**Hand-over note: arc welding robot, after the visit**

The customer builds frames for farm machinery and can't find enough welders. They want a six-axis arc welding robot on its own floor stand, delivered with wire feeder, water-cooled 350 A torch, seam sensor and weld camera. Cabinet and power source are separate. With our other customers I count on 1,500 a year.

**Work**
- Reach 1,440 mm from the main axis to the wrist centre; payload 12 kg, its centre of mass up to 50 mm ahead of the tool face and 60 mm off its axis.
- Seams lie 600 to 1,100 mm above the floor and 0.7 to 1.1 m from the stand's centre, torch pointing down.
- Swing about the stand: 300° in all. Wrist: roll ±180°, bend ±120°, tool spin ±360°.
- Speed: 200°/s for the three main axes, 400°/s for wrist roll and bend, 600°/s for tool spin.
- Return to a point within 0.1 mm.
- Two shifts, arc burning 60% of the time. The torch's cables, a bundle about 30 mm thick, keep catching on clamps today; that must end.

**Surroundings**
- Spatter, grinding dust, IP54. Supply 200 V three-phase, 1.5 kW on average. ISO 10218-1 applies.
- Fixed steelwork within 750 mm square; at most 350 kg complete.

**Must fit**
- Existing frames: four M16 on a 260 mm square, with two 16 mm dowels 92 mm ahead of centre and 135 mm to either side.
- Existing tools: 62 mm spigot, eight M4 on a 56 mm circle.

**Money:** works cost €16,000 with the welding equipment.

**Our means:** machining, grinding and gear cutting, sheet and tube work, welding and painting in house. Foundries of every kind, forges, moulders, presswork, extruders and electronics assemblers are within a day's drive.

---

**What the work asks of each axis**

The payload's centre lies √(150² + 60²) = 162 mm from the bend axis if the tool face is 100 mm ahead of that axis. That gives 12 × 9.81 × 0.162 = 19 N m, and the wrist's own 4 kg adds about 2. Tool spin needs 12 × 9.81 × 0.06 = 7 N m.

The shoulder is worst at full stretch. The payload gives 12 × 9.81 × 1.447 = 170 N m. The arm's own parts, by drawn volumes and catalogue masses and rounded up, are: lower arm 11.2 kg at 0.31 m from the shoulder, elbow reducer and motor 12 kg at 0.615 m, elbow housing with J4's drive 16 kg at 0.78 m, feeder and its mounts 10 kg at 0.47 m, forearm with the wrist motors 10 kg at 1.10 m, wrist 4 kg at 1.33 m, and cables, estimated, 8 kg at 0.5 m. That is 48.4 kg m, or 474 N m, and 644 N m with the payload. I plan for 670 N m.

**Why it stands on a pedestal**

With the torch down, the wrist centre is about 0.55 m above the seam, so 1.65 m up for the highest one. From a shoulder 155 mm ahead of the main axis and 450 mm above the arm's foot, that point would be 1,527 mm away with the foot on the floor. Lower arm (615 mm) and forearm (√(640² + 200²) = 670 mm) reach only 1,285 mm. Raising the foot by 645 mm cuts the distance to about 1,100 mm.

The column is sized for tilt. The shoulder's peak of 1,557 N m on a 250 × 12 square tube 585 mm long tilts its top by 0.04 mrad, or 0.06 mm at full reach. A 150 × 8 tube would give 0.4 mm. Foot plate, top plate and gussets are laser-cut and welded on. The top plate is ground and reamed after welding. A cast pedestal would need a large pattern and gain nothing.

**Where the torch cable runs**

Outside the forearm, a 30 mm bundle bent at six times its thickness stands some 360 mm off, among the clamps. So it runs through the middle: a 50 mm passage through roll axis, forearm, wrist and tool flange.

This decides the wrist drives. Motors at the elbow would need two more nested tubes round that passage, and a much thicker nose. I put both wrist motors in the forearm, so only their wires cross the roll axis. These wind round a fixed aluminium guide tube, 55 mm outside, which keeps them off the torch cable.

**Shoulder, elbow and swing**

Each has a servo motor and a catalogue cycloidal reducer whose own bearings carry the arm. At 85% efficiency:

| Axis | Motor | Ratio | Rated / peak | Motor at top speed |
|---|---|---|---|---|
| J1 swing | 450 W | 112.6 | 274 / 852 N m | 4,880 rpm at 260°/s |
| J2 shoulder | 900 W | 141 | 683 / 1,557 N m | 4,935 rpm at 210°/s |
| J3 elbow | 450 W | 105 | 255 / 794 N m | 4,550 rpm at 260°/s |

A 450 W motor at J2 would be rated for 343 N m and could not hold the arm. With a ratio of 129 the 900 W motor would be rated for 625 N m, too little to hold full stretch with full payload for long, so J2 has 141. Its amplifier caps the peak at 1,557 N m, for which column and screws are sized. A spring balancer would relieve J2, but adds mass, cost and a wearing part, so I leave it out. The windings give 33 V per 1,000 rpm, 163 V at J2's top speed. That leaves 37 V of a 200 V supply for the windings' drop under load and for low mains.

J1's reducer is hollow. Its motor stands 87 mm beside the axis and drives a centre gear, so the harness rises through a 44 mm bore. A motor on the axis would send the harness round the outside through 340° of swing.

J2's output is held by 18 M8 screws. Their radii add up to 948 mm, so peak torque asks 1.6 kN of friction from each; 24 kN of preload at a coefficient of 0.1 gives 2.4 kN.

**Three wrist axes round a hole**

- **J4 roll:** 200 W, strain-wave reducer 50:1, then spur gears 56:84. Rated 41 N m, 5,875 rpm at 470°/s.
- **J5 bend:** 100 W, belt 20:33, the same reducer. Rated 22.4 N m against about 22 needed: 21 for the load and 1 allowed for bending the torch cable, 6,460 rpm at 470°/s.
- **J6 spin:** 100 W, belt 17:73, bevel gears 15:30, spur gears 18:95. I ask for 12 N m, 7 to hold the load and 5 for constant starts and stops; rated 12.3. Bending also turns this train; with both at full speed the motor reaches 5,625 rpm.

The small motors may run at 6,500 rpm.

Spur gears at the end of a drive put their play straight into the torch. The J4 housing therefore slides 0.2 mm either way on its dowels before it is tightened, and the J6 pinion runs in an eccentric sleeve with 0.2 mm throw. Shims set the bevel gears.

**What is cast, cut and turned**

The base is grey iron: it doesn't swing, and iron is cheap and stiff. Every casting above it is aluminium A356. All are sand cast. At 1,500 a year gravity dies are possible, but the hollow arm, elbow and forearm need sand cores anyway; whether dies would pay isn't worked out yet. Castings get draft, 3 mm of stock on milled faces, and bosses where screws go.

The gears we cut ourselves and the J1 stop pin are 42CrMo4; the bevel pair is bought. Our gears' teeth are induction hardened and their seats ground. Flange, seal ring and sleeves are turned C45; pulleys and light rings are 6061. Lids and brackets are laser-cut sheet.

**Stopping**

Every motor has a spring brake. J1 to J3 also have hard stops. J1's is a 20 mm pin, 124 mm from the axis, that meets a rib in the base. Peak torque pushes with 6.9 kN, which bends the pin to between 245 MPa (load at the rib's top edge) and 420 MPa (at the pin's end). J2 and J3 land on urethane buffers 2° beyond their travel.

**Keeping 350 A and spatter in their places**

A phenolic adapter insulates the torch from the flange; no screw passes from one side to the other. The feeder sits on an insulating plate and bushes. A slip ring carries sensor signals and air across J6, because a loop there would wind up over ±455°.

The thick supply bundle lies in a tray on the pedestal, loops to the turning head and climbs the lower arm to a horn behind the feeder. The motors' wires form three bench-tested harnesses that plug together under a hood on the elbow. Lip seals, O-rings and liquid gasket close the joints.

**Putting it together, and getting back in**

The tray slides onto the welded pedestal from the front. Base and turning head, joined by the J1 reducer, go onto two dowels. Then come the J1 and J2 motors, the lower arm, the elbow with its own motors, and the forearm with its finished wrist. The guide tube slides in from behind, harnesses are laid before covers close, and the welding equipment comes last. Belts are reached through two side covers. Each joint has grease ports and a pair of holes for a zeroing gauge.

**Check against the brief**

- Reach: met, 155 + 615 + 670.5 = 1,440.5 mm. A lower arm of 614 mm would miss it by half a millimetre.
- Seam heights: met. The torch's bent neck can put the wrist 180 mm further out than the seam; then about 1,250 of 1,285 mm is used.
- Payload: holding torques met on J4 (41 N m against 21) and J6 (12.3 against 7). On J5 not shown: its 2% rests on a guess for the torch cable, whose bending torque must be measured. If it's higher, J5 gets a higher belt ratio, for which 400°/s leaves room. Holding for long at full stretch isn't sure either: J2 is rated for 0.85 × 5.7 × 141 = 683 N m, 6% more than the 644 its load comes to and 2% more than the 670 I plan for, but cable masses and efficiency are assumed. If weighing and measuring use that up, J2 needs a stronger motor or the balancer. The ratio leaves J2 a top speed of 210°/s, against 200 asked. Motor temperature over the two-shift cycle is to be tested.
- Swing: 340° for the bare arm; with the supply bundle's loop, to be tested.
- Wrist travel: ±200°, ±150° and ±455° for the bare arm. Dressed, to be tested: near the ends of the bend the tool can meet the forearm, so the controller needs a forbidden zone there. If that cuts into the ±120° asked, the sensors' holders must move in.
- Speeds: met on every axis by motor speed, but the maker must confirm J2's torque at 4,700 rpm (200°/s); at its full 470°/s J5 has under 1% of motor speed in hand.
- Return within 0.1 mm: to be tested.
- Cables off the clamps: met for the torch cable. The sensor lead still hangs in a loop at the wrist. It needs that slack to cross the bend to the slip ring, and J5 can't carry a guard for it. The controller must therefore count the loop as part of the tool and keep it clear of the clamps; the room it takes through the whole bend, and whether every seam can still be reached, have to be tested before release.
- IP54, 1.5 kW average, ISO 10218-1: to be tested.
- Fixed steelwork: met, 640 mm across the tray.
- Mass: met by estimate, 306 kg (arm 150, pedestal and tray 145, welding equipment 11).
- Frame and tool patterns: met; M16 holes on a 260 mm square, 16 mm dowel hole and slot at 92 and ±135 mm, 62 mm spigot, eight M4 on 56 mm.
- Cost: not costed; parts and hours must be added up against the €16,000 before release. Stock tube, catalogue reducers, no balancer, and motors and wrist reducers used twice all serve it.

Known weak spots: torch cable and sensor lead flex tightly and are wearing parts; a bending test must set how often two shifts use them up, and the torch's maker must confirm 350 A at 60% arc time. J4 to J6 have software limits only; if the risk assessment to ISO 10218-1 rejects that, they need stops. After a full-speed hit, the J1 pin or the buffers must be renewed.

design.py (build123d, millimetres) builds the pieces and their assembly, and ends with product, the parts list, where each made piece names the folder of its shop programs. Its other words: bodies: what moves as one, the first standing still; joins: how the copies of a body hold; joints: a tree, each at 0 in the pose drawn; couples: gears, screws, belts and cables; cables: drawn only; order: each copy with the way it comes from, and how far; show: about six seconds of the product at work; stands: false if it is held, hung or bolted down; mounted: what a wall, door or bench holds; yearly: how many are made in a year; spec: the ratings, loads, sizes and flows of such a product; drives: what moves each axis; tools: tool points with their payload; harnesses: wires and cables with their ends, holds and runs, cut to length. Part 1 of 6:

FILE: design.py
"""Six-axis hollow-wrist arc welding robot of 1,440 mm reach, on its pedestal, with wire feeder, torch and seam sensor."""

import math
from bisect import bisect
from collections import namedtuple
from functools import cache
from itertools import accumulate

from build123d import *


# ---------------------------------------------------------------- Datums and kinds of feature
# Each link has x forward, y to the robot's left and z up. An outline is a row of corner circles (u, v, radius), anticlockwise.

def top(z, x=0, y=0):
    return Plane((x, y, z), (1, 0, 0), (0, 0, 1))


def under(z, x=0, y=0):
    return Plane((x, y, z), (1, 0, 0), (0, 0, -1))


def right(out, x=0, z=0):
    return Plane((x, -out, z), (1, 0, 0), (0, -1, 0))


def left(out, x=0, z=0):
    return Plane((x, out, z), (1, 0, 0), (0, 1, 0))


def front(x, y=0, z=0):
    return Plane((x, y, z), (0, 1, 0), (1, 0, 0))


def back(x, y=0, z=0):
    return Plane((x, y, z), (0, -1, 0), (-1, 0, 0))


def facing(angle, radius, x=0, y=0, z=0):
    """A plane that looks away from an axis along y through (x, z), at this angle above +x."""
    u, v = polar(1, angle)
    return Plane((x + radius * u, y, z + radius * v), (0, 1, 0), (u, 0, v))


def polar(radius, angle):
    return radius * math.cos(math.radians(angle)), radius * math.sin(math.radians(angle))


def ring(pcd, count, start=0):
    return [polar(pcd / 2, start + 360 * k / count) for k in range(count)]


def corners(u0, u1, v0, v1):
    return [(u0, v0), (u1, v0), (u1, v1), (u0, v1)]


def disc(d, u=0, v=0):
    return [(u, v, d / 2)]


def oblong(u0, u1, v0, v1, r):
    return [(*p, r) for p in corners(u0 + r, u1 - r, v0 + r, v1 - r)]


def square(side, r):
    return oblong(-side / 2, side / 2, -side / 2, side / 2, r)


def egg(half, keel, chin, crown, r):
    """An outline that is round on top, with radius r up to the height crown, and has two corners of radius chin, drafted from the height keel."""
    rise = (half - chin) * math.tan(math.radians(2 * DRAFT))
    return [(0, crown - r, r), (chin - half, keel + chin + rise, chin), (0, keel + chin, chin), (half - chin, keel + chin + rise, chin)]


def sector(inner, outer, start, end, r, short=0):
    """A piece of a ring about the origin; its flat ends stop this far short of the two angles."""
    return [*swung([(inner + r, short + r, r), (outer - r, short + r, r)], start), (0, 0, outer),
            *swung([(outer - r, -short - r, r), (inner + r, -short - r, r)], end), (0, 0, -inner)]


def grown(circles, by):
    return [(u, v, r + by) for u, v, r in circles]


def rooted(circles, height):
    """The root of a drafted pad that has this outline at that height."""
    return grown(circles, height * math.tan(math.radians(DRAFT)))


def swung(items, angle):
    """An outline or hole pattern, turned about its origin."""
    c, s = polar(1, angle)
    return [(u * c - v * s, u * s + v * c, *rest) for u, v, *rest in items]


def flipped(items):
    """An outline or hole pattern as seen from the opposite side."""
    return [(u, -v, *rest) for u, v, *rest in reversed(items)]


def belt_centres(length, small, large):
    """Distance between two pulleys with these numbers of teeth."""
    free = length - BELT_PITCH * (small + large) / 2
    return (free + math.sqrt(free ** 2 - 2 * (BELT_PITCH * (large - small) / math.pi) ** 2)) / 4


def tip_d(gear):
    return gear.module * (gear.teeth + 2)


def centres(a, b):
    return a.module * (a.teeth + b.teeth) / 2


def pulley_d(teeth):
    return round(teeth * BELT_PITCH / math.pi - 2 * BELT_CORD, 2)


Pocket = namedtuple("Pocket", "name floor circles height fit", defaults=[False])  # fit: a finished seat with a lead-in; a number gives a larger one
Holes = namedtuple("Holes", "name face points d depth kind fine", defaults=["drill", None])  # drill, tap, ream, flat, bore, cored (bored out of a cast hole) or sink; fine: a fine thread's pitch
Turned = namedtuple("Turned", "outside inside edge", defaults=[(), 0.3])  # steps of (diameter, up to z)
Gear = namedtuple("Gear", "module teeth z0 z1 backlash")
Servo = namedtuple("Servo", "side length flange pilot pilot_h pcd screw shaft collar shaft_l end_screw")
Cycloid = namedtuple("Cycloid", "od pilot flange out carrier screw case_holes out_screw out_holes hub seal")
Strap = namedtuple("Strap", "width foot angle leg")  # a flat bar with one bend: the lengths before and after it

# ---------------------------------------------------------------- Shop sizes
PITCH = {3: 0.5, 4: 0.7, 5: 0.8, 6: 1, 8: 1.25, 10: 1.5, 12: 1.75, 16: 2, 20: 1.5, 25: 1.5}  # M20 and M25 are gland threads, EN 60423
CLEAR = {3: 3.4, 4: 4.5, 5: 5.5, 6: 6.6, 8: 9, 10: 11, 16: 18}
CAP_HEAD = {3: (5.5, 2.5), 4: (7, 3), 5: (8.5, 4), 6: (10, 5), 8: (13, 6), 10: (16, 8), 16: (24, 14)}  # head, key
KEY = {8: (2, 0.8, 1), 10: (3, 1.2, 1.4), 12: (4, 1.5, 1.8), 16: (5, 2, 2.3), 19: (6, 2.5, 2.8)}  # DIN 6885 by shaft: width, height over the shaft, depth in the hub
STOCK = 3  # on machined faces of castings
BORE_STOCK = 2  # in a cored hole that is only bored
DRAFT = 1.5
LEAD_IN = 0.5
PLAY = 0.04  # off each spigot
WIDE_PLAY = 0.1  # off the spigots of caps
RING_GRIP = 0.01  # M7 seat of an outer ring that no cap holds
CUP_GRIP = 0.02  # N6 seat of a drawn needle cup
SHAFT_GRIP = 0.006  # k5 seat of a ball bearing's inner ring
NIP = 0.3  # gap under a cap's flange, so that it presses even on a bearing that is 0.12 narrow
BACKLASH = 0.06  # off each tooth ahead of a reducer
SET_BACKLASH = 0.03  # off each tooth of the wrist's gears: it covers what hardening moves, and each pair's distance is then set at assembly
CORD, CORD_DEPTH, CORD_W, CORD_Z = 2, 1.6, 2.7, 8  # O-ring, its groove, and its distance from a reducer's flange
SMALL_RING, LARGE_RING = 50, 80  # O-rings on the faces of the grease rooms
PLUG_PITCH, PLUG_RING = 1, (8.2, 11.5, 1)  # screw plug DIN 908 M8 x 1 on a sealing ring DIN 7603 A


def ring_seat(face, inside, at=(0, 0), spigot=False):
    """The ring lies against the seat's wall; round a spigot it has a groove's width."""
    return Pocket("O-ring seat", face.offset(-CORD_DEPTH), disc(inside + 2 * (CORD_W if spigot else CORD), *at), CORD_DEPTH)


def grease_port(name, face, points=((0, 0),)):
    return Holes(name, face, points, 8, 10, "tap", PLUG_PITCH)


def spot_faced(port, way):
    """A grease port in a cast wall: its seat, its thread, and a way of this length beyond."""
    return [Holes("plug seat", port.face.offset(5), port.points, 14, 5, "flat"), port, Holes("grease way", port.face.offset(-port.depth), port.points, 6.6, way)]


def home_hole(face):
    """Each joint has one on either side; a two-pin gauge drops into the pair at the axis's zero"""
    return Holes("home gauge", face, [(0, 0)], 4, 6, "ream")


def key_floor(shaft):
    width, proud, _ = KEY[shaft]
    return shaft / 2 + proud - width


def key_seat(shaft, z0, z1):
    """Its flanks are straight from z0 to z1."""
    half = KEY[shaft][0] / 2
    return Pocket("key seat", front(key_floor(shaft)), [(0, z0, half), (0, z1, half)], shaft / 2 - key_floor(shaft) + 0.2)


# ---------------------------------------------------------------- Axes and pose
PEDESTAL_H = 645
SHOULDER_X, SHOULDER_Z = 155, 450
ARM_L = 615
ELBOW_Z = 200
FOREARM_L = 640
FLANGE_X = 100
POSE = {"J1": 32, "J2": 65, "J3": 41, "J4": 0, "J5": 85, "J6": 0}
TRAVEL = {"J1": (-170, 170), "J2": (-90, 155), "J3": (-85, 155), "J4": (-200, 200), "J5": (-150, 150), "J6": (-455, 455)}

FLOOR = Rot(Z=-POSE["J1"])
HEAD = Pos(Z=PEDESTAL_H)
BASE = HEAD * FLOOR
ARM = HEAD * Pos(SHOULDER_X, 0, SHOULDER_Z) * Rot(Y=POSE["J2"] - 90)
ELBOW = ARM * Pos(X=ARM_L) * Rot(Y=90 - POSE["J3"])
FOREARM = ELBOW * Pos(Z=ELBOW_Z)
WRIST = FOREARM * Pos(X=FOREARM_L) * Rot(Y=POSE["J5"])

# ---------------------------------------------------------------- Bought drives
SERVO_900 = Servo(130, 150, 12, 110, 5, 145, 8, 19, 8, 40, 6)  # J2
SERVO_450 = Servo(90, 165, 10, 80, 4, 100, 6, 16, 8, 40, 6)  # J1 and J3
SERVO_200 = Servo(60, 102, 6, 50, 3, 70, 4, 8, 14, 22.5, 4)  # J4
SERVO_100 = Servo(40, 96, 5, 30, 2.5, 46, 3, 8, 6, 20, 4)  # J5 and J6
BACK_EMF = 33  # V per 1000 rpm of the J1 to J3 motors, a robot winding of 0.55 N m per A: 163 V at 4,935 rpm, the top speed of J2
STATOR_END, BRAKE_END = 0.6, 0.8  # shares of a motor's length
J2_GROUP = [(58, -27), (58, -9), (58, 9), (58, 27), (42, -15), (42, 15)]  # radius and angle of the screws in one of three groups
RV_J2 = Cycloid(189, 160, 22, 46, 136, 8, ring(175, 16, 11.25), 8, [polar(r, g + a) for g in (75, 195, 315) for r, a in J2_GROUP], 35, 50)
RV_J3 = Cycloid(159, 132, 20, 44, 108, 6, ring(146, 16, 11.25), 10, ring(84, 9), 30, 45)
RV_MOTOR, RV_SEAL, RV_FLOOR, RV_TAIL = 50, 32, 28, 24  # behind a reducer's flange seat: motor face, seal seat, floor, its own end
RV_SEAL_W, RV_GEAR_D, RV_GEAR_L, RV_THREAD = 8, 18, 80, 18  # input seal, input gear and output threads
RATIO = {"J1": 32.54, "J2": 141, "J3": 105, "wave": 50}
RV1_OD, RV1_PILOT, RV1_CARRIER, RV1_BORE = 222, 182, 150, 58  # hollow reducer of J1
RV1_FOOT, RV1_SEAT, RV1_FLANGE, RV1_TOP = 78, 128, 25, 150
RV1_CASE_HOLES, RV1_OUT_HOLES, RV1_GEAR_HOLES = ring(204, 8, 22.5), ring(118, 9), ring(74, 6)
WAVE_OD, WAVE_BODY, WAVE_PILOT, WAVE_OUT = 80, 62, 48, 44  # strain wave unit of J4 and J5
WAVE_FLANGE, WAVE_CORD_Z, WAVE_CASE_L, WAVE_L, WAVE_FLOOR, WAVE_HUB, WAVE_SPIGOT = 8, 19.5, 23, 26.5, 6, 9, 1.5
WAVE_CASE_HOLES, WAVE_OUT_HOLES, WAVE_OUT_TAPS, WAVE_DOWELS = ring(70, 8, 22.5), ring(28, 6), ring(34, 6, 30), ring(37, 3, 12)
BELT_PITCH, BELT_W, BELT_BACK, BELT_CORD = 3, 6, 1.3, 0.38  # 3M toothed belt
GROOVE_W, GROOVE_DEPTH, PULLEY_W = 1.9, 1.2, 7
# The J1 stop is a 42CrMo4 pin that meets a rib of the base. The drive's peak puts 245 MPa on it; at full speed and load (750 J) it bends 36 degrees, and is renewed.
J1_STOP_D, J1_STOP_X, J1_STOP_SOCKET, J1_STOP_OUT, J1_RIB_TOP, J1_RIB_HALF = 20, 124, 62, 48, 100, 10
# The J2 stop is a cast wedge on the lower arm with a buffer on each side; these land flat on the post's flanks, 2 degrees beyond the travel.
BUFFER, BUFFER_SEAT, BUFFER_ALONG, BUFFER_Y = (24, 44, 15), 121, 110, 99  # its size; its seat from the axis; its middle along the flank and across the arm
BUFFER_SCREWS, BUFFER_PLATE, OVERRUN = ring(24, 2, 90), 3, 2
# The J3 stop is a cast dog on the lower arm with a buffer on each side; these land flat on the ends of a rib of the elbow housing, as far beyond the travel.
J3_BUFFER, J3_BUFFER_SCREWS, J3_STOP_R, J3_STOP_Y = (24, 30, 15), ring(16, 2, 90), 103, 68  # its size and screws; its middle from the axis and across the arm
J3_STOP_RING, J3_DOG_HALF = (J3_STOP_R - J3_BUFFER[1] / 2, J3_STOP_R + J3_BUFFER[1] / 2), 30  # radii of dog and rib; degrees from the arm's line to each buffer's face
BRIDGE_PITCH, BRIDGE_W, BRIDGE_T, TIE_SLOT = 60, 14, 3, (7, 4)  # tie bridge of the harness

# ---------------------------------------------------------------- Pedestal and tray
PLATE_T, TOP_T = 20, 19.6  # the top plate is ground flat after welding
FLOOR_PLATE_D, FOOT_PLATE, FOOT_PLATE_R, TOP_PLATE, TOP_PLATE_R, PLATE_EDGE = 170, 500, 40, 330, 20, 1
FLOOR_PLATES, FLOOR_PLATE_OUT, FOOT_BOLT_PITCH = (45, 135, 225, 315), 283, 42  # a round plate lies under each corner
COLUMN, COLUMN_WALL, COLUMN_R = 250, 12, 16
COLUMN_L = PEDESTAL_H - 2 * PLATE_T - TOP_T
GUSSET_W, GUSSET_H, GUSSET_T, GUSSET_LAND = 108, 225, 10, 10
FOOT_BOLTS = [polar(FLOOR_PLATE_OUT - step, angle) for angle in FLOOR_PLATES for step in (0, FOOT_BOLT_PITCH)]
VENT_D = 80
TRAY_Z, TRAY_R, TRAY_WALL_H, TRAY_H, TRAY_FLARE, TRAY_T = PEDESTAL_H - 152, 298, 88, 114, 40, 3
TRAY_GAP = 38  # half of the opening behind the base, degrees
TRAY_TIES, TRAY_SLOTS = (-128, -55, 22), (230, 274)  # angles and radii of the slots for the dress pack's ties
COLLAR_T, COLLAR_H, COLLAR_BACK = 3, 122, 115
COLLAR_HOLES = corners(-80, 80, 30, COLLAR_H - 30)
TRAY_PLAY = 2  # on each side of the column, for its tolerance and paint; shims chosen at assembly fill it
TRAY_HALF = COLUMN / 2 + TRAY_PLAY

# ---------------------------------------------------------------- Base
FOOT, FOOT_T, FOOT_PAD_H = 300, 18, 25
BASE_BOLTS = corners(-130, 130, -130, 130)  # four 18 mm holes on a 260 square
BASE_DOWELS = [(92, -135), (92, 135)]
BASE_SLOT_W, BASE_SLOT_FLOAT = 16.04, 0.4  # one dowel centres the base, the other clocks it in a slot along the line of the two
DRUM_R, DRUM_IN_R, BASE_H, RIM_R, RIM_Z = 151, 142, 165, 167, 146
DECK_Z = 62
BOX_X, BOX_FRONT, BOX_HALF, BOX_NECK, BOX_H, BOX_WALL = -240, -153, 138, 106, 150, 8
PANEL_Z, PANEL_T, GASKET_T, GASKET_GAP = 77, 5, 2, 1.6
PANEL = back(BOX_X, z=PANEL_Z)
PANEL_OUTLINE, PANEL_WINDOW = oblong(-98, 98, -67, 67, 8), oblong(-82, 82, -52, 52, 12)
SOCKET_AT, SOCKET_CUT, SOCKET_HOLES = [(-58, 0), (-12, 0)], (30, 66), corners(-16, 16, -39, 39)
BOARD_AT, BOARD_SIZE, BOARD_HOLES, BOARD_LIFT = (47, -20), (56, 50), corners(-23, 23, -20, 20), 8
BOARD_T = 1.6
ENCODER_PINS = [("+5V", "red"), ("GND", "black"), ("BAT{}", "orange"), ("GND", "white"), ("PS{}_P", "blue"), ("PS{}_N", "grey"), ("FG", "green")]  # net and colour; FG is the screen's drain
LINK_PINS = ["+5V", "GND", *[name.format(axis) for axis in range(1, 7) for name, _ in ENCODER_PINS[4:6]], "FG"]
LINK_COLOURS = [colour for _, colour in ENCODER_PINS[:2] + 6 * ENCODER_PINS[4:6] + ENCODER_PINS[6:]]
BATTERY_AT, BATTERY_D, BATTERY_L = (50, 42), 14.5, 50
BASE_TIE_X, BASE_TIE_Z = -122, 36
TUBE_D, TUBE_FLANGE = 50, 5
CABLE_TUBE = Turned([(76, TUBE_FLANGE), (TUBE_D - PLAY, 136)], [(44, 136)], 1)
PANEL_TAPS = Holes("connector plate", PANEL, corners(-90, 90, -60, 60) + [(0, -60), (0, 60)], 5, 11, "tap")
TUBE_TAPS = Holes("cable tube", under(DECK_Z), ring(64, 3), 5, 9, "tap")
BASE_TIE_TAPS = Holes("tie bridge", under(BASE_TIE_Z, BASE_TIE_X), ring(BRIDGE_PITCH, 2, 90), 5, 11, "tap")
BASE_EARTH_TAP = Holes("earth", back(BOX_FRONT - BOX_WALL - 10, 20, 112), [(0, 0)], 5, 9, "tap")
DRAIN = Holes("drain", left(DRUM_R, 0, RV1_FOOT + 2), [(0, 0)], 6, 16)  # lets out what gets past the rim
BASE_HOME = home_hole(front(RIM_R + 12, z=157))
BASE_HOLES = Holes("foot bolts", under(0), BASE_BOLTS, CLEAR[16], FOOT_PAD_H + 4)
DECK_HOLES = Holes("reducer screws", under(DECK_Z - STOCK), RV1_OUT_HOLES, CLEAR[10], 28)
BASE_CUTS = [
    Pocket("foot", under(0), oblong(BOX_X - 30, 180, -180, 180, 34), STOCK),
    *[Pocket("tie boss", BASE_TIE_TAPS.face, disc(24, *p), STOCK) for p in BASE_TIE_TAPS.points], BASE_TIE_TAPS,
    Holes("locating hole", under(0), BASE_DOWELS[:1], 16, FOOT_T + 1, "ream"),
    Pocket("locating slot", under(FOOT_T + 1), [(u, v + shift, BASE_SLOT_W / 2) for u, v in BASE_DOWELS[1:] for shift in (-BASE_SLOT_FLOAT, BASE_SLOT_FLOAT)], FOOT_T + 1),
    Pocket("rim", top(BASE_H), disc(2 * RIM_R + 40), STOCK),
    Holes("bolt seats", top(FOOT_PAD_H + STOCK), BASE_BOLTS, 32, STOCK, "flat"),
    *[Pocket("gasket face", side(PANEL_Z).offset(step), oblong(BOX_X - 23, BOX_X, -114, 114, 11), 36) for side in (under, top) for step in (35, -1)],
]
DECK_CUTS = [
    Pocket("reducer boss", top(RV1_FOOT + 4), disc(180), STOCK),
    Pocket("reducer seat", top(RV1_FOOT), disc(RV1_CARRIER), 4, True), ring_seat(top(RV1_FOOT), LARGE_RING),
    Pocket("tube bore", top(DECK_Z - 1), disc(TUBE_D), RV1_FOOT - CORD_DEPTH - DECK_Z + 1, True),
    Pocket("deck underside", under(DECK_Z), disc(150), STOCK), ring_seat(under(DECK_Z), SMALL_RING, spigot=True), TUBE_TAPS,
]

# ---------------------------------------------------------------- Turning head
J1_WHEEL, J1_PINION = Gear(1.5, 90, 0, 10, BACKLASH), Gear(1.5, 26, 23, 35, BACKLASH)
J1_MOTOR_Y, J1_MOTOR_Z, J1_WHEEL_Z = centres(J1_WHEEL, J1_PINION), 200, 158
CENTRE_BEARING, J1_ROOF = (60, 78, 10), 170  # the centre gear's upper bearing; the lower one is in the reducer
CENTRE_GEAR_L = J1_ROOF + CENTRE_BEARING[2] - J1_WHEEL_Z
CENTRE_GEAR = Turned([(tip_d(J1_WHEEL), J1_WHEEL.z1), (64, J1_ROOF - J1_WHEEL_Z), (CENTRE_BEARING[0] + SHAFT_GRIP, CENTRE_GEAR_L)], [(RV1_BORE, 6), (TUBE_D + 2, CENTRE_GEAR_L)])
CENTRE_GEAR_CUTS = [Holes("counterbores", top(J1_WHEEL.z1), RV1_GEAR_HOLES, 9, 5.5, "flat"), Holes("screws", top(4.5), RV1_GEAR_HOLES, CLEAR[5], 5)]
MOTOR_PINION = Turned([(30, J1_PINION.z0), (tip_d(J1_PINION), J1_PINION.z1)], [(SERVO_450.shaft, J1_PINION.z1)])
SKIRT_R, TABLE_R, TABLE_Z, TABLE_TOP = 117, 150, 168, 190
J1_SEAL_Z, J1_SEAL_D, J1_SEAL_W = J1_ROOF + CENTRE_BEARING[2] + 0.5, 68, 8
SEAL_BOSS_D, SEAL_BOSS_H = 84, 3  # in the duct, over that seal
DUCT_TOP, DUCT_SIDE, DUCT_LID_T, SMALL_COVER_T = 238, 162, 4, 2
DUCT = oblong(-146, 36, -DUCT_SIDE - STOCK - 1, 38, 14)
DUCT_ROOM = [(-116, -134, 16), (10, -136, 14), (10, -133, 14), (-62, -105, -14), (-62, -39, -14), (11, -11, 14), (11, 11, 14), (-116, 9, 16)]
LOOP_GLAND, MOTOR_GLAND, CONDUIT_GLAND, HEAD_CLIP = (0, -136), (-113, 2), (-168, 20), (-62, -13)
DUCT_LID = [(-133, -151, 12), (23, -151, 12), (23, -125, 12), (-60, -101, -12), (-60, -39, -12), (23, -15, 12), (23, 25, 12), (*CONDUIT_GLAND, 17), (-157, -12, -12)]
DUCT_SCREWS = [(-136, -154), (-55, -156), (26, -154), (-138, -62), (-136, 28), (-55, 30), (26, 28)]
POST_IN, POST_OUT, POST_R, POST_WALL = 30, 110, 105, 14
POST = [(85, 196, 22), (SHOULDER_X, SHOULDER_Z, POST_R), (45, 385, 50), (-52, 196, 22)]
POST_ROOM = [(78, 218, 14), (150, 322, 14), (SHOULDER_X, SHOULDER_Z, -103), (28, 400, 14), (-36, 218, 14)]
POST_LUG = oblong(92, 146, -84, -40, 8)
POST_FLANKS = [(-34, -1), (146, 1)]  # the way each flank faces, and the way it runs from there
BUTTRESS_T = 18
BUTTRESS = [(186, (88, -92), (137, 0), (72, 118)), (240, (118, -84), (143, 0), (112, 86)), (300, (160, -76), (168, -20), (156, 38)),
            (360, (200, -72), (205, -35), (201, 0)), (410, (233, -70), (236, -55), (235, -42))]  # height, and three points of its arc
J2_SEAT_Y = POST_IN + RV_MOTOR
J1_CASE_TAPS = Holes("J1 reducer", under(RV1_SEAT), RV1_CASE_HOLES, 10, 22, "tap")
J1_STOP_HOLE = Holes("J1 stop", under(RV1_SEAT), [(J1_STOP_X, 0)], J1_STOP_D, J1_STOP_SOCKET, "bore")
J1_STOP_BOSS = [(J1_STOP_X - 24, -34, 8), (J1_STOP_X + 4, -17, 9), (J1_STOP_X + 4, 17, 9), (J1_STOP_X - 24, 34, 8)]
J1_STOP_PIN = Turned([(J1_STOP_D + 0.05, J1_STOP_SOCKET + J1_STOP_OUT)], edge=1)
J1_MOTOR_TAPS = Holes("J1 motor", top(J1_MOTOR_Z, 0, J1_MOTOR_Y), ring(SERVO_450.pcd, 4, 45), 6, 12, "tap")
J1_PLUG_TAPS = grease_port("grease plugs", top(TABLE_TOP - 1), [(62, 12), (-62, 54)])
DUCT_TAPS = Holes("duct lid", top(DUCT_TOP), DUCT_SCREWS, 5, 10, "tap")
HEAD_CLIP_TAP = Holes("harness clip", top(TABLE_TOP - 1), [HEAD_CLIP], 5, 10, "tap")
SIDE_TAPS = Holes("side cover", right(DUCT_SIDE, -55, 205), corners(-70, 70, -22, 22), 4, 7, "tap")
SIDE_COVER = oblong(-78, 78, -30, 30, 6)


def reducer_cuts(rv, servo, seat, x, z):
    """The seats of a cycloidal reducer on the right of a wall, and of its seal and motor on the left."""
    return {
        "pilot": Pocket("reducer pilot", right(seat - RV_FLOOR, x, z), disc(rv.pilot), RV_FLOOR, True),
        "case": Holes("reducer case", right(seat, x, z), rv.case_holes, rv.screw, 2 * rv.screw, "tap"),
        "spigot": Pocket("motor pilot", left(RV_MOTOR - seat - 6, x, z), disc(servo.pilot), 6, True),
        "seal": Pocket("input seal", left(RV_SEAL - seat, x, z), disc(rv.seal), RV_MOTOR - RV_SEAL - 6, True),
        "way": Pocket("input gear", left(RV_FLOOR - seat - 1, x, z), disc(rv.hub + 5), 5),
        "motor": Holes("motor", left(RV_MOTOR - seat, x, z), ring(servo.pcd, 4, 45), servo.screw, servo.screw + 7, "tap"),
    }


J2_CUTS = reducer_cuts(RV_J2, SERVO_900, J2_SEAT_Y, SHOULDER_X, SHOULDER_Z)
J2_PLUG_TAP = grease_port("grease vent", top(574), [(122, -56)])
LUG_TAPS = Holes("accessory holes", right(84), [(116, 566), (132, 560)], 5, 10, "tap")
BRACE_TAP = Holes("transport brace", right(POST_OUT + 2), [(12, 360)], 8, 14, "tap")  # a screw blanks it
STAY_LUG, STAY_LUG_H = oblong(138, 180, -20, 20, 6), 20
STAY_TAPS = Holes("hose stay", Plane(Rot(Z=26) * Pos(Z=246)), [(168, -10), (168, 10)], 8, STAY_LUG_H + 3, "tap")
HEAD_HOMES = [home_hole(front(TABLE_R, z=177)), home_hole(front(SHOULDER_X + POST_R, -92, SHOULDER_Z))]
J1_GREASE_PORTS = [Holes("plug seats", top(TABLE_TOP), J1_PLUG_TAPS.points, 14, 1, "flat"), J1_PLUG_TAPS, Holes("grease ways", top(TABLE_TOP - 10), J1_PLUG_TAPS.points, 6.6, 29)]
HEAD_CUTS = [
    Pocket("J1 reducer face", under(RV1_SEAT), disc(2 * TABLE_R), STOCK),
    Pocket("J1 reducer pilot", under(RV1_TOP + 2), disc(RV1_PILOT), RV1_TOP + 2 - RV1_SEAT, True),
    Pocket("gear room", under(J1_ROOF), disc(146), J1_ROOF - RV1_TOP - 2),
    Pocket("centre bearing", under(J1_SEAL_Z), disc(CENTRE_BEARING[1]), J1_SEAL_Z - J1_ROOF, True),
    Pocket("tube seal", under(J1_SEAL_Z + J1_SEAL_W), disc(J1_SEAL_D), J1_SEAL_W, True),
    Pocket("cable way", under(TABLE_TOP + SEAL_BOSS_H + 2), disc(TUBE_D + 3), 7),
    J1_CASE_TAPS, J1_STOP_HOLE,
    Pocket("J1 motor face", J1_MOTOR_TAPS.face, square(100, 11), STOCK + 45),
    ring_seat(J1_MOTOR_TAPS.face, LARGE_RING, spigot=True), Pocket("J1 motor pilot", J1_MOTOR_TAPS.face.offset(-5), disc(SERVO_450.pilot), 5 - CORD_DEPTH, True),
    Holes("pinion room", J1_MOTOR_TAPS.face.offset(-5), [(0, 0)], 46, 45, "flat"), J1_MOTOR_TAPS,
    Holes("clip seat", top(TABLE_TOP), [HEAD_CLIP], 14, 1, "flat"), HEAD_CLIP_TAP, DUCT_TAPS,
    Pocket("lug", J2_PLUG_TAP.face, grown(POST_LUG, 6), STOCK), J2_PLUG_TAP, Holes("vent way", top(564), J2_PLUG_TAP.points, 6.6, 44),
    Pocket("J2 rim", right(POST_OUT, SHOULDER_X, SHOULDER_Z), disc(2 * POST_R + 4), STOCK),
    Pocket("J2 reducer face", right(J2_SEAT_Y, SHOULDER_X, SHOULDER_Z), disc(RV_J2.od + 2), POST_OUT - J2_SEAT_Y),
    Pocket("J2 motor face", J2_CUTS["motor"].face, square(138, 12), 26),
    *J2_CUTS.values(), LUG_TAPS, Holes("brace boss", BRACE_TAP.face.offset(STOCK), BRACE_TAP.points, 32, STOCK, "flat"), BRACE_TAP,
    Pocket("side cover face", SIDE_TAPS.face, oblong(-105, 105, -50, 50, 18), STOCK + 1),
    Pocket("side window", SIDE_TAPS.face.offset(-15), oblong(-60, 60, -12, 20, 8), 15), SIDE_TAPS,
]

# ---------------------------------------------------------------- Lower arm (sizes across it count to the robot's right)
ARM_PARTING, ARM_WALL = 126, 9
HUB2_R, HUB2_IN, HUB2_OUT = 100, 114, 174
HUB3_R, HUB3_IN, HUB3_OUT = 77, 78, 136
J3_SEAT_Y = 46
ARM_ROWS = [(x, z0, z1, y0, y1, n, ARM_PARTING) for x, z0, z1, y0, y1, n in [
    (10, -90, 92, 116, 170, 5), (60, -78, 86, 116, 172, 5), (120, -62, 78, 116, 173, 4.5), (200, -55, 75, 114, 172, 4),
    (290, -51, 73, 108, 165, 3.5), (390, -49, 72, 94, 153, 3.5), (480, -52, 72, 84, 141, 4), (550, -60, 72, 81, 134, 4), (606, -68, 70, 81, 133, 4)]]
ARM_MOUTHS = [[(112, 14, 21), (200, 14, 19)], [(405, 10, 17), (462, 10, 19)]]  # the harness goes in and out here
ARM_CORE_HOLES = [(290, 11), (390, 11)]
CAP_OUTLINE, CAP_H, CAP_WALL = [(ARM_L, 0, 68), (540, 6, 36)], 11, 4
LOWER_TIE_TAPS = Holes("lower tie bridge", right(180, 135, 14), ring(BRIDGE_PITCH, 2, 90), 5, 11, "tap")
UPPER_TIE_TAPS = Holes("upper tie bridge", right(150, 488, 10), ring(BRIDGE_PITCH, 2, 90), 5, 11, "tap")
HOSE_TAP = Holes("hose clamp", right(174), [(255, -24)], 8, 14, "tap")
CAP_TAPS = Holes("cap", right(HUB3_OUT), [(514, 6), (ARM_L + 30, 51), (ARM_L + 30, -51)], 4, 8, "tap")
ARM_LUG = (172, 80)
ARM_PAD, ARM_PAD_OUT = oblong(309, 327, -42, -6, 6), 167
SPARE_TAPS = [Holes("spare clamp hole", right(out), [(x, -35)], 6, 12, "tap") for x, out in ((198, 166), (298, 156))]
THROUGH_TAPS = [HOSE_TAP, SPARE_TAPS[1]]
INNER_TAPS = [tap._replace(face=left(-inner), points=flipped(tap.points), depth=16) for tap, inner in zip(THROUGH_TAPS, (113, 111))]  # for a dress pack on the other side
CLAMP_HOLES = [Holes("clamp hole", tap.face.offset(6), tap.points, round(tap.d - PITCH[tap.d] + 0.01, 1), 40) for tap in THROUGH_TAPS + INNER_TAPS]
CLAMP_CUTS = [cut for tap in (HOSE_TAP, *SPARE_TAPS, *INNER_TAPS) for cut in (Holes("clamp seat", tap.face.offset(6), tap.points, 24 if tap is HOSE_TAP else 2 * tap.d, 6, "flat"), tap)]
WEDGE_ROOT, WEDGE_TOP = 112, 86
WEDGE_FACES = [(angle - 90 + end - sense * OVERRUN, sense) for (angle, sense), end in zip(POST_FLANKS, TRAVEL["J2"][::-1])]
WEDGE = [(151, -4, 6), (179, -39, 10), (196, -5, 18), (181, 30, 10)]  # as cast
BUFFER_TAPS = [Holes("buffer", Plane(facing(angle + 180, -BUFFER_SEAT, y=-BUFFER_Y).location * Pos(Y=-sense * BUFFER_ALONG)), BUFFER_SCREWS, 6, 15, "tap") for angle, sense in WEDGE_FACES]
DOG_ROOT, DOG_TOP = J3_STOP_Y + J3_BUFFER[0] / 2 + 1, J3_STOP_Y - J3_BUFFER[0] / 2
DOG_FACES = [(180 + sense * (J3_DOG_HALF + 90), sense) for sense in (-1, 1)]
DOG = sector(*J3_STOP_RING, 180 - J3_DOG_HALF, 180 + J3_DOG_HALF, 2, J3_BUFFER[2] - STOCK)  # as cast, at its top
J3_BUFFER_TAPS = [Holes("J3 buffer", Plane(facing(angle, -J3_BUFFER[2], ARM_L, -J3_STOP_Y).location * Pos(Y=-sense * J3_STOP_R)), J3_BUFFER_SCREWS, 4, 11, "tap") for angle, sense in DOG_FACES]
J3_HOME_ANGLE = 110
ARM_HOMES = [home_hole(under(-HUB2_R, y=-122)), home_hole(facing(J3_HOME_ANGLE, HUB3_R, ARM_L, -95))]
HUB_GRIP = {"J2": HUB2_OUT - J2_SEAT_Y - RV_J2.out, "J3": 33}  # under the reducer screws, whose heads stand proud on J2
HUB_WASHER = {8: (8.4, 16, 1.6), 10: (10.5, 20, 2)}  # ISO 7089; at full preload they put 175 MPa on the casting
HUB_PLUG_TAPS = [grease_port("grease plug", right(HUB2_OUT), [polar(36, 135)]), grease_port("grease plug", right(HUB3_OUT), [(ARM_L, 0)])]
HUB_RING_AT = [polar(14, 135), (0, 0)]  # each ring's seat leads the grease from its plug to the reducer's bore


def hub_cuts(rv, seat, x, radius, inner, outer, grip, plug, ring_at):
    """A hub of the lower arm, on the output of its reducer."""
    face = seat + rv.out
    return [
        Pocket("hub face", left(-inner, x), disc(2 * radius + 4), STOCK),
        Pocket("room for the case", left(4 - face, x), disc(rv.pilot + 4), face - inner - 4),
        Pocket("output seat", left(-face, x), disc(rv.carrier), 4, True), ring_seat(left(-face, x), SMALL_RING, *flipped([ring_at])),
        *[Holes("counterbores", right(outer, x), rv.out_holes, HUB_WASHER[rv.out_screw][1] + 1, outer - face - grip, "flat")] * (outer > face + grip),
        Holes("output screws", right(face + grip, x), rv.out_holes, CLEAR[rv.out_screw], grip + 1),
        plug, Holes("grease way", plug.face.offset(-10), plug.points, 5, outer - face - 9),
    ]


ARM_CUTS = [
    Pocket("shoulder face", right(HUB2_OUT), disc(2 * HUB2_R), STOCK),
    Pocket("cap seat", right(HUB3_OUT), [(ARM_L, 0, HUB3_R + 2), (540, 6, 42)], STOCK + 2),
    *hub_cuts(RV_J2, J2_SEAT_Y, 0, HUB2_R, HUB2_IN, HUB2_OUT, HUB_GRIP["J2"], HUB_PLUG_TAPS[0], HUB_RING_AT[0]),
    *hub_cuts(RV_J3, J3_SEAT_Y, ARM_L, HUB3_R, HUB3_IN, HUB3_OUT, HUB_GRIP["J3"], HUB_PLUG_TAPS[1], HUB_RING_AT[1]),
    *[Holes("boss", taps.face.offset(STOCK), taps.points, 24, STOCK, "flat") for taps in (LOWER_TIE_TAPS, UPPER_TIE_TAPS)],
    LOWER_TIE_TAPS, UPPER_TIE_TAPS, CAP_TAPS,
    *[Pocket("buffer seat", left(-WEDGE_ROOT), flipped(swung(oblong(BUFFER_SEAT - 20, BUFFER_SEAT, *sorted((sense * 68, sense * 152)), 9), angle)), WEDGE_ROOT - WEDGE_TOP)
      for angle, sense in WEDGE_FACES],
    *[Pocket("J3 buffer seat", left(-DOG_ROOT, ARM_L), flipped(swung(oblong(-J3_BUFFER[2], 0, *sorted((-sense * 79, -sense * 128)), 6.5), angle)), DOG_ROOT - DOG_TOP)
      for angle, sense in DOG_FACES],
]
LIFTING_EYE = Holes("lifting eye", right(ARM_PARTING + 10), [ARM_LUG], 9, 21)

# ---------------------------------------------------------------- Elbow housing and J4
J4_WHEEL, J4_PINION = Gear(1.25, 84, 10.5, 22.5, SET_BACKLASH), Gear(1.25, 56, 5, 17, SET_BACKLASH)
J4_DRIVE_Z = ELBOW_Z - centres(J4_WHEEL, J4_PINION)
J4_MOTOR_X, J4_PLATE_T, ELBOW_FACE, J4_SHAFT_X, J4_BEARING_X, NOSE_FACE, NECK_X = 142, 14, 172, 175.5, 222, 232, 241
BULKHEAD_T, J4_REAR_SEAL = 8, (80, 90, 5)  # the wall that shuts the gears and their grease off from the motor and the harness
NOSE_BACK, GEAR_ROOM_L = ELBOW_FACE + BULKHEAD_T, 20
J4_SHOULDER_T = 12  # the wall behind the J4 bearing, which backs its outer ring all round
J4_BEARING, J4_SEAL, J4_BORE, NECK_PILOT = (100, 116, 8), (100, 110, 5), 76, 80  # bore, outside, width
GUIDE_D, GUIDE_BORE, GUIDE_X, GUIDE_L = 55, 50, 24, 463  # the torch cable's passage
GUIDE_TUBE = Turned([(GUIDE_D, GUIDE_L)], edge=0.8)  # its whole length slides through the elbow's seat; the chamfer leads it into bush and seal
FORK_SEAL, FORK_SEAL_X = (GUIDE_D, 63, 5), 472  # shuts the wrist motors' room off from the fork
FORK_BUSH_D, FORK_BUSH_L, FORK_BOSS_D = 60, 20, 74  # plain bush ISO 3547 behind the seal: the forearm turns on the guide tube's front end and centres it
FORK_BUSH = Turned([(FORK_BUSH_D + 0.06, FORK_BUSH_L)], [(GUIDE_D + 0.2, FORK_BUSH_L)], 0.8)  # before it is pressed in
FORK_BORE = FORK_BUSH_D - 2 * BORE_STOCK
ELBOW_HUB_R, BARREL_X, BARREL_R, NOSE_R, ELBOW_FLANGE_T, ELBOW_WALL = 85, 42, 37, 70, 12, 9
ELBOW_SIDE = [(0, 0, ELBOW_HUB_R), (26, 84, 14), (-82, 80, 14)]
J3_RIB_ENDS = [270 - end + sense * (OVERRUN + J3_DOG_HALF) for end, sense in zip(TRAVEL["J3"], (1, -1))]  # at J3's zero the lower arm lies at 270 degrees
J3_RIB, J3_RIB_TOP = sector(*J3_STOP_RING, *J3_RIB_ENDS, 2), 78
BARREL = [(BARREL_X - STOCK, BARREL_R - 2), (80, BARREL_R + 3)]  # x and radius
NOSE_SECTION = (64, 59, 52, ELBOW_Z + NOSE_R, NOSE_R)
NOSE_OUTLINE = egg(*NOSE_SECTION)
ELBOW_ROWS = [(17, 30, -50, 16, 160, 29), (23, 40, -62, 18, 180, 40), (44, 44, -67, 22, 210, 43), (70, 46, -47, 30, 238, 47), (100, 50, -13, 38, 254, 54),
              (130, 58, 21, 46, 263, 63), (155, 63, 47, 51, 268.5, 68.5), (ELBOW_FACE, *NOSE_SECTION), (ELBOW_FACE + STOCK, *NOSE_SECTION)]
NOSE_ROWS = [(NOSE_BACK - STOCK, *NOSE_SECTION), (191, 63.5, 60.5, 52, 269.5, 69.5), (203, 62, 67, 51, 269.1, 69.1), (213, 60, 81, 50, 268.8, 68.8),
             (224, 57, 104, 48, 268.4, 68.4), (NOSE_FACE + STOCK, 54, 127, 46, 268, 68)]  # its chin bulges round the J4 pinion
NOSE_DOWELS = [(-57, 150), (57, 150)]
HOOD_SEAT, HOOD_H, HOOD_WALL, HOOD_FLANGE, SHELF_T = 84, 88, 4.5, 7, 12
HOOD_ROWS = [(-STOCK, 0), (8, 1), (18, 5), (30, 11), (50, 15.5), (72, 19), (83, 23), (HOOD_H, 31)]  # height, and how far its skin lies within the outline
HOOD_OUTLINE = [(143, 139, 41), (183, 149, 41), (180, 206, 44), (146, 206, 44)]
HOOD_ENTRY, HOOD_BOSS, HOOD_ENTRY_H = 225, 31, 50  # where the arm harness comes in: the way it faces, how far from the centre of the hood's corner, how high
BAY_GLANDS = [(136, 184), (144, 214)]  # under the hood, for the elbow and wrist harnesses
FEEDER_TILT = 5
FEEDER_PAD = Plane(Pos(-55, 0, 92) * Rot(Y=-FEEDER_TILT))
J3_CUTS = reducer_cuts(RV_J3, SERVO_450, J3_SEAT_Y, 0, 0)
J4_PLATE_TAPS = Holes("J4 motor plate", front(J4_MOTOR_X, z=J4_DRIVE_Z), [polar(44, a) for a in (0, 180, 270)], 4, 12, "tap")
CHIN_TAPS = Holes("J4 housing", front(ELBOW_FACE), [(-50, 86), (50, 86), (-57, 128), (57, 128)], 6, 15, "tap")
CROWN_TAPS = Holes("crown screws", back(NOSE_BACK, z=ELBOW_Z), [polar(63, a) for a in (70, 110, 150, 190)], 6, 17, "tap")
HOOD_TAPS = Holes("hood", right(HOOD_SEAT), [(168, 109), (214, 133), (207, 233), (119, 233), (109, 166)], 5, 9, "tap")
BAY_GLAND_TAPS = Holes("glands", right(HOOD_SEAT), BAY_GLANDS, 20, 15, "tap")
HOOD_CORNER = Plane(Pos(*HOOD_OUTLINE[0][:2]) * Rot(Z=HOOD_ENTRY))
HOOD_GLAND_TAP = Holes("gland", Plane(HOOD_CORNER.location * front(HOOD_BOSS, z=HOOD_ENTRY_H).location), [(0, 0)], 25, 20, "tap")
HATCH_TAPS = Holes("hatch", left(J3_SEAT_Y + 3, 74, 126), corners(-30, 30, -34, 34), 4, 7, "tap")
HATCH, HATCH_GLAND = oblong(-36, 36, -40, 40, 7), (0, -19)
GUIDE_TAP = Holes("guide tube", left(37.5, 54, ELBOW_Z), [(0, 0)], 5, 12, "tap")
FEEDER_TAPS = Holes("feeder bracket", FEEDER_PAD, corners(-24, 16, -20, 20), 8, 15, "tap")
J3_VENT_TAP = grease_port("grease vent", back(2 - ELBOW_HUB_R, -22))
ELBOW_HOME = home_hole(facing(J3_HOME_ANGLE + 90, ELBOW_HUB_R, y=-30))
ELBOW_CUTS = [
    Pocket("reducer face", right(J3_SEAT_Y), disc(2 * ELBOW_HUB_R + 2), STOCK),
    Pocket("motor face", J3_CUTS["motor"].face, disc(124), 44),
    *J3_CUTS.values(),
    Pocket("hood seat", right(HOOD_SEAT), grown(HOOD_OUTLINE, 4), STOCK), HOOD_TAPS, BAY_GLAND_TAPS,
    Pocket("hatch face", HATCH_TAPS.face, grown(HATCH, 4), 14), HATCH_TAPS, Holes("set screw seat", GUIDE_TAP.face.offset(8), GUIDE_TAP.points, 9, 8, "flat"), GUIDE_TAP,
    Pocket("front face", front(ELBOW_FACE), oblong(-NOSE_R - 1, NOSE_R + 12, 36, 284, 11), STOCK),
    Pocket("J4 motor plate", J4_PLATE_TAPS.face, disc(96), ELBOW_FACE - J4_MOTOR_X, True), J4_PLATE_TAPS, CHIN_TAPS,
    Holes("dowels", front(ELBOW_FACE), NOSE_DOWELS, 6, 8, "ream"),
    Holes("crown screws", front(ELBOW_FACE, z=ELBOW_Z), [(-u, v) for u, v in CROWN_TAPS.points], CLEAR[6], ELBOW_FLANGE_T + 2),
    *spot_faced(J3_VENT_TAP, 9),
    Pocket("rear face", back(BARREL_X, z=ELBOW_Z), disc(76), 28),
    Pocket("guide tube seat", back(71, z=ELBOW_Z), disc(GUIDE_D + 0.1), 71 - BARREL_X, True),
    Holes("crown screw seats", back(ELBOW_FACE - ELBOW_FLANGE_T - 66, z=ELBOW_Z), CROWN_TAPS.points, 16, 66, "flat"),
]
LEAD_TAP = Holes("sensor lead", top(258), [(146, -62)], 8, 14, "tap")
LEAD_CUTS = [Holes("clip seat", LEAD_TAP.face.offset(STOCK), LEAD_TAP.points, 24, STOCK, "flat"), LEAD_TAP]
FEEDER_PAD_CUTS = [Pocket("feeder pad", FEEDER_PAD, oblong(-56, 40, -60, 60, 11), 10), FEEDER_TAPS]
RETAINER_TAPS = Holes("retainer", front(NOSE_FACE, z=ELBOW_Z), ring(126, 8, 22.5), 4, 10, "tap")
J4_PLUG_TAPS = [grease_port("grease inlet", left(61, 193, 107)), grease_port("grease vent", left(67.5, 212, ELBOW_Z))]
NOSE_HOME = home_hole(top(ELBOW_Z + NOSE_R, 214))
CHIN_GRIP = 10
MESH_SETTING = 0.2  # the housing slides this far on its dowels to take the backlash out of the J4 gears
NOSE_CUTS = [
    Pocket("front face", front(NOSE_FACE, z=ELBOW_Z), disc(2 * NOSE_R + 20), STOCK),
    Pocket("bearing seat", front(J4_BEARING_X, z=ELBOW_Z), disc(J4_BEARING[1]), NOSE_FACE - J4_BEARING_X, True),
    Pocket("gear shaft room", front(NOSE_BACK + 16, z=ELBOW_Z), disc(111), J4_BEARING_X - NOSE_BACK - 16), RETAINER_TAPS,
    Holes("counterbores", front(NOSE_FACE), CHIN_TAPS.points, 18, NOSE_FACE - NOSE_BACK - CHIN_GRIP, "flat"),
    Pocket("joint face", back(NOSE_BACK), grown(NOSE_OUTLINE, 8), STOCK),
    Pocket("wheel room", back(NOSE_BACK + GEAR_ROOM_L, z=ELBOW_Z), disc(112), GEAR_ROOM_L),
    Pocket("pinion room", back(NOSE_BACK + GEAR_ROOM_L, z=J4_DRIVE_Z), disc(76), GEAR_ROOM_L),
    Holes("screws", back(NOSE_BACK), CHIN_TAPS.points, CLEAR[6], CHIN_GRIP + 1), CROWN_TAPS,
    *[Pocket("dowel slot", back(NOSE_BACK + 9), [(u, v - MESH_SETTING, 3.01), (u, v + MESH_SETTING, 3.01)], 9) for u, v in NOSE_DOWELS],
    *spot_faced(J4_PLUG_TAPS[0], 18), *spot_faced(J4_PLUG_TAPS[1], 4),
]
BULKHEAD_CUTS = [
    Pocket("seal seat", top(BULKHEAD_T - J4_REAR_SEAL[2], y=ELBOW_Z), disc(J4_REAR_SEAL[1]), J4_REAR_SEAL[2], True),
    Holes("screws", top(BULKHEAD_T), CHIN_TAPS.points + [(-u, ELBOW_Z + v) for u, v in CROWN_TAPS.points], CLEAR[6], BULKHEAD_T + 0.5),
    Holes("dowels", top(BULKHEAD_T), NOSE_DOWELS, 6.1, BULKHEAD_T + 0.5),
    Pocket("harness mouth", under(BULKHEAD_T - 4, y=ELBOW_Z), disc(J4_BORE - 1), BULKHEAD_T - 4, 2),  # it stands inside the turning shaft's edge
    Pocket("reducer bore", under(BULKHEAD_T + 0.5, y=J4_DRIVE_Z), disc(WAVE_BODY + 0.1), BULKHEAD_T + 0.5, 1),
]
HOOD_CUTS = [Pocket("joint face", under(0), flipped(grown(HOOD_OUTLINE, 6)), STOCK), Holes("screws", under(0), flipped(HOOD_TAPS.points), CLEAR[5], HOOD_FLANGE + 1),
             Holes("screw seats", top(HOOD_FLANGE + 30), HOOD_TAPS.points, 11, 30, "flat"),
             Pocket("gland face", HOOD_CORNER.offset(HOOD_ENTRY_H - 21), oblong(HOOD_BOSS, HOOD_BOSS + 24, -32, 32, 11), 42)]
CAP_CUTS = [Pocket("joint face", under(0), flipped(grown(CAP_OUTLINE, 6)), STOCK), Holes("screws", under(0), flipped(CAP_TAPS.points), CLEAR[4], CAP_H + 1),
            Holes("counterbores", top(CAP_H), CAP_TAPS.points, 8, CAP_H - 5, "flat")]
J4_PLATE = Turned([(96 - PLAY, J4_PLATE_T), (WAVE_PILOT - PLAY, J4_PLATE_T + 2)], [(SERVO_200.pilot, 4), (22, J4_PLATE_T + 2)])
J4_MOTOR_TAPS = Holes("motor", under(0), ring(SERVO_200.pcd, 4, 45), 4, 8, "tap")
J4_WAVE_TAPS = Holes("reducer", top(J4_PLATE_T), WAVE_CASE_HOLES, 3, 9, "tap")
J4_PLATE_CUTS = [J4_WAVE_TAPS, Holes("screws", top(J4_PLATE_T), J4_PLATE_TAPS.points, CLEAR[4], J4_PLATE_T + 1), J4_MOTOR_TAPS]
PINION_CAP = (16, 4)  # keeps the spur gears' grease out of the reducer, which is greased for life

J4_PINION_BLANK = Turned([(56, J4_PINION.z0), (tip_d(J4_PINION), J4_PINION.z1)], [(WAVE_OUT, WAVE_SPIGOT), (PINION_CAP[0], J4_PINION.z1)])
J4_PINION_CUTS = [Holes("counterbores", top(J4_PINION.z1), WAVE_OUT_TAPS, 8, 5.5, "flat"), Holes("screws", top(J4_PINION.z1 - 5.5), WAVE_OUT_TAPS, CLEAR[4], 10.5)]
NECK_SCREWS = ring(90, 10)  # their heads turn inside the grease room, out of the harness's reach
J4_SHAFT = Turned([(J4_REAR_SEAL[0], J4_WHEEL.z0), (tip_d(J4_WHEEL), J4_WHEEL.z1), (99, 42.5), (106, J4_BEARING_X - J4_SHAFT_X), (J4_BEARING[0], 51.5)], [(J4_BORE, 51.5)], 0.5)
J4_RING_X = 227.5
J4_RING = Turned([(J4_BEARING[0], 2.5), (106, 4.5), (J4_SEAL[0], NECK_X - J4_RING_X), (NECK_PILOT - PLAY, 16.5)], [(J4_BORE, 16.5)])
J4_RETAINER = Turned([(J4_BEARING[1] - WIDE_PLAY, 2 + NIP), (136, 9)], [(108, 3.5), (J4_SEAL[1], 9)])

# ---------------------------------------------------------------- Forearm
FOREARM_SIDE = [(276, -11, 26), (545, -137, -100), (FOREARM_L, 0, 53), (500, -40, 120), (296, 34, 46)]
FOREARM_HALF, FOREARM_DRAFT, BELT_FLOOR, RIM_W, COVER_H, COVER_WALL = 81, 1.2, 74, 8, 12, 4
NECK = [(NECK_X - STOCK, 54), (262, 54), (305, 34)]  # x and radius
FORK_RIGHT, FORK_LEFT, FORK_ROOT = 68, 57, 470
MOTOR_ROOM, MOTOR_ROOM_HALF = oblong(266, 464, -31, 73, 22), 58
COVER_SCREWS = [(258, 10), (292, 72), (480, 72), (580, 59), (FOREARM_L + 33, 32), (FOREARM_L + 33, -32), (560, -30), (465, -29), (380, -29), (295, -29)]
J5_TEETH, J6_TEETH, J5_BELT, J6_BELT = (20, 33), (17, 73), 642, 582
WRIST_MOTOR_Z, MOUNT_Y, MOUNT_T, PULLEY_Y = 49, 64, 3, 77.5
J5_SPAN, J6_SPAN = belt_centres(J5_BELT, *J5_TEETH), belt_centres(J6_BELT, *J6_TEETH)
J5_MOTOR_X, J6_MOTOR_X = (FOREARM_L - math.sqrt(span ** 2 - WRIST_MOTOR_Z ** 2) for span in (J5_SPAN, J6_SPAN))
MOUNT_OUTLINE, MOUNT_SCREWS, MOUNT_SLOT = oblong(-38, 38, -20, 20, 6), corners(-31, 31, -11, 11), 3
J5_WAVE_Y, J5_BOSS_Y, J5_BOSS_R = 63, 40, 44
SLEEVE_Y, SLEEVE_SEAT, SLEEVE_D, SLEEVE_FLANGE = 62, 73, 32, 3.5
NECK_TAPS = Holes("J4 shaft", back(NECK_X), NECK_SCREWS, 5, 17, "tap")
J5_MOUNT_TAPS = Holes("J5 motor mount", left(MOUNT_Y, J5_MOTOR_X, WRIST_MOTOR_Z), MOUNT_SCREWS, 4, 10, "tap")
J6_MOUNT_TAPS = Holes("J6 motor mount", right(MOUNT_Y, J6_MOTOR_X, WRIST_MOTOR_Z), MOUNT_SCREWS, 4, 10, "tap")
J5_WAVE_TAPS = Holes("J5 reducer", left(J5_WAVE_Y - WAVE_FLANGE, FOREARM_L), WAVE_CASE_HOLES, 3, 7, "tap")
SLEEVE_TAPS = Holes("pivot sleeve", right(SLEEVE_SEAT, FOREARM_L), ring(42, 4, 45), 3, 7, "tap")
FOREARM_CLIP_TAP = Holes("harness clip", right(MOUNT_Y), [(318, -4)], 5, 10, "tap")
FOREARM_LEAD_TAP = Holes("sensor lead", Plane(Pos(Z=sum(FOREARM_SIDE[-1][1:])) * Rot(X=FOREARM_DRAFT)), [(478, -62)], 8, 12, "tap")
RIGHT_COVER_TAPS = Holes("right cover", right(FOREARM_HALF), COVER_SCREWS, 4, 8, "tap")
LEFT_COVER_TAPS = Holes("left cover", left(FOREARM_HALF), flipped(COVER_SCREWS), 4, 8, "tap")
FOREARM_FIXTURE = [Holes("fixture holes", side(BELT_FLOOR), seen([(312, 60), (346, -20), (395, -14), (445, -10)]), 6.6, 19) for side, seen in ((right, list), (left, flipped))]
FOREARM_HOMES = [home_hole(top(NECK[0][1] + 0.5, NECK_X + 5)), home_hole(under(-FOREARM_SIDE[2][2] + 1, FOREARM_L, 64))]
FORK_SEAT = Holes("fork seal", front(FORK_SEAL_X + FORK_SEAL[2] + 8), [(0, 0)], FORK_SEAL[1], FORK_SEAL[2] + 8, "cored")  # bored between the cheeks, on the axis of the neck's pilot
FORK_BUSH_SEAT = Holes("fork bush", FORK_SEAT.face, FORK_SEAT.points, FORK_BUSH_D, FORK_SEAT.depth + FORK_BUSH_L + 4, "cored")
FOREARM_CUTS = [
    Pocket("right cover face", right(FOREARM_HALF), oblong(230, 720, -75, 100, 34), STOCK), RIGHT_COVER_TAPS,
    Pocket("left cover face", left(FOREARM_HALF), oblong(230, 720, -100, 75, 34), STOCK), LEFT_COVER_TAPS,
    *[Pocket("motor mount seat", taps.face, oblong(-41, 41, -21, 21, 6.5), FOREARM_HALF - MOUNT_Y) for taps in (J5_MOUNT_TAPS, J6_MOUNT_TAPS)],
    *[Pocket("motor window", side(MOTOR_ROOM_HALF - 6, x, WRIST_MOTOR_Z), oblong(-23, 23, -21, 21, 6.5), 29)
      for side, x in ((left, J5_MOTOR_X), (left, J6_MOTOR_X), (right, J6_MOTOR_X))],
    Pocket("hand hole", right(MOTOR_ROOM_HALF - 6), oblong(328, 386, -9, 70, 6.5), 24),
    J5_MOUNT_TAPS, J6_MOUNT_TAPS,
    Pocket("clip seat", FOREARM_CLIP_TAP.face, disc(18, *FOREARM_CLIP_TAP.points[0]), 12),
    Pocket("harness window", right(MOTOR_ROOM_HALF - 6), oblong(282, 340, 1.5, 23, 6.5), 24), FOREARM_CLIP_TAP,
    Pocket("sleeve seat", SLEEVE_TAPS.face, disc(56), STOCK), SLEEVE_TAPS,
    Pocket("sleeve opening", right(FORK_RIGHT - 1, FOREARM_L), disc(SLEEVE_D - 2), SLEEVE_SEAT - FORK_RIGHT + 1),
    Pocket("J5 reducer seat", J5_WAVE_TAPS.face, disc(WAVE_OD + 1), FOREARM_HALF - J5_WAVE_Y + WAVE_FLANGE),
    Pocket("J5 reducer bore", left(J5_BOSS_Y - 1, FOREARM_L), disc(WAVE_BODY), J5_WAVE_Y - WAVE_FLANGE - J5_BOSS_Y + 1, True), J5_WAVE_TAPS,
    Holes("sleeve bore in line", left(-FORK_RIGHT, FOREARM_L), [(0, 0)], SLEEVE_D, SLEEVE_SEAT - FORK_RIGHT + 1, "bore"),
    Pocket("neck face", back(NECK_X), disc(120), STOCK),
    Pocket("neck pilot", back(NECK_X + 4), disc(NECK_PILOT), 4, True), NECK_TAPS, FORK_BUSH_SEAT, FORK_SEAT,
]


def cover_cuts(seen):
    """seen: the side cover's outline as it lies on the table, list for the right one and flipped for the left."""
    return [Pocket("joint face", under(0), flipped(seen(oblong(230, 720, -75, 100, 34))), STOCK),
            Holes("screws", under(0), flipped(seen(COVER_SCREWS)), CLEAR[4], 6), Holes("screw notches", top(COVER_H), seen(COVER_SCREWS), 12, COVER_H - 4, "flat")]


# ---------------------------------------------------------------- Wrist
J6_WHEEL, J6_PINION = Gear(0.8, 95, 9.5, 18.5, SET_BACKLASH), Gear(0.8, 18, 57, 67, SET_BACKLASH)
J6_OFFSET = centres(J6_WHEEL, J6_PINION)
BEVEL_MODULE, BEVEL_TEETH, BEVEL_FACE = 1, (15, 30), 5
WRIST_R, WRIST_BACK, WRIST_FACE, PASSAGE = 53, 49, 85, 50
EAR, EAR_IN, EAR_RIGHT, EAR_LEFT, EAR_BACK = [(0, 0, 34), (70, -28, 12), (70, 28, 12)], 25, 66, 38, -29
J6_BEARING, J6_SEAL, J6_REAR_SEAL, PIVOT_BEARING = (70, 86, 8), (64, 74, 6), (55, 63, 5), (30, 37, 4)
BALL_BEARINGS = {"6902": (15, 28, 7), "6803": (17, 26, 5), "6900": (10, 22, 6), "6901": (12, 24, 6)}
NEEDLE_BEARING = (12, 16, 10)  # next to the J6 pinion, on its hardened journal
J6_BEARING_X, J6_WHEEL_X, J6_SHAFT_X, J6_REAR_SEAL_X, TOOL_FLANGE_X = 75, 53.5, 5.5, 54, 77.5
J6_SHAFT_BEARINGS, BEVEL_FRONT, BEVEL_CAP = (17, 51.5), 5, (32, 7)
WHEEL_BORE, SHANK_D, BEVEL_SHIM, END_WASHER = 10, 12, 0.5, (4.3, 16, 3)  # of the bevel gears; the shim behind each is chosen to set their mesh
ECCENTRIC_X, THROW = 14, 0.2  # the J6 pinion shaft runs in an eccentric sleeve, which is turned until the spur gears have no play and then locked
ECCENTRIC_SEATS = [(28, 32), (22, 47.5)]
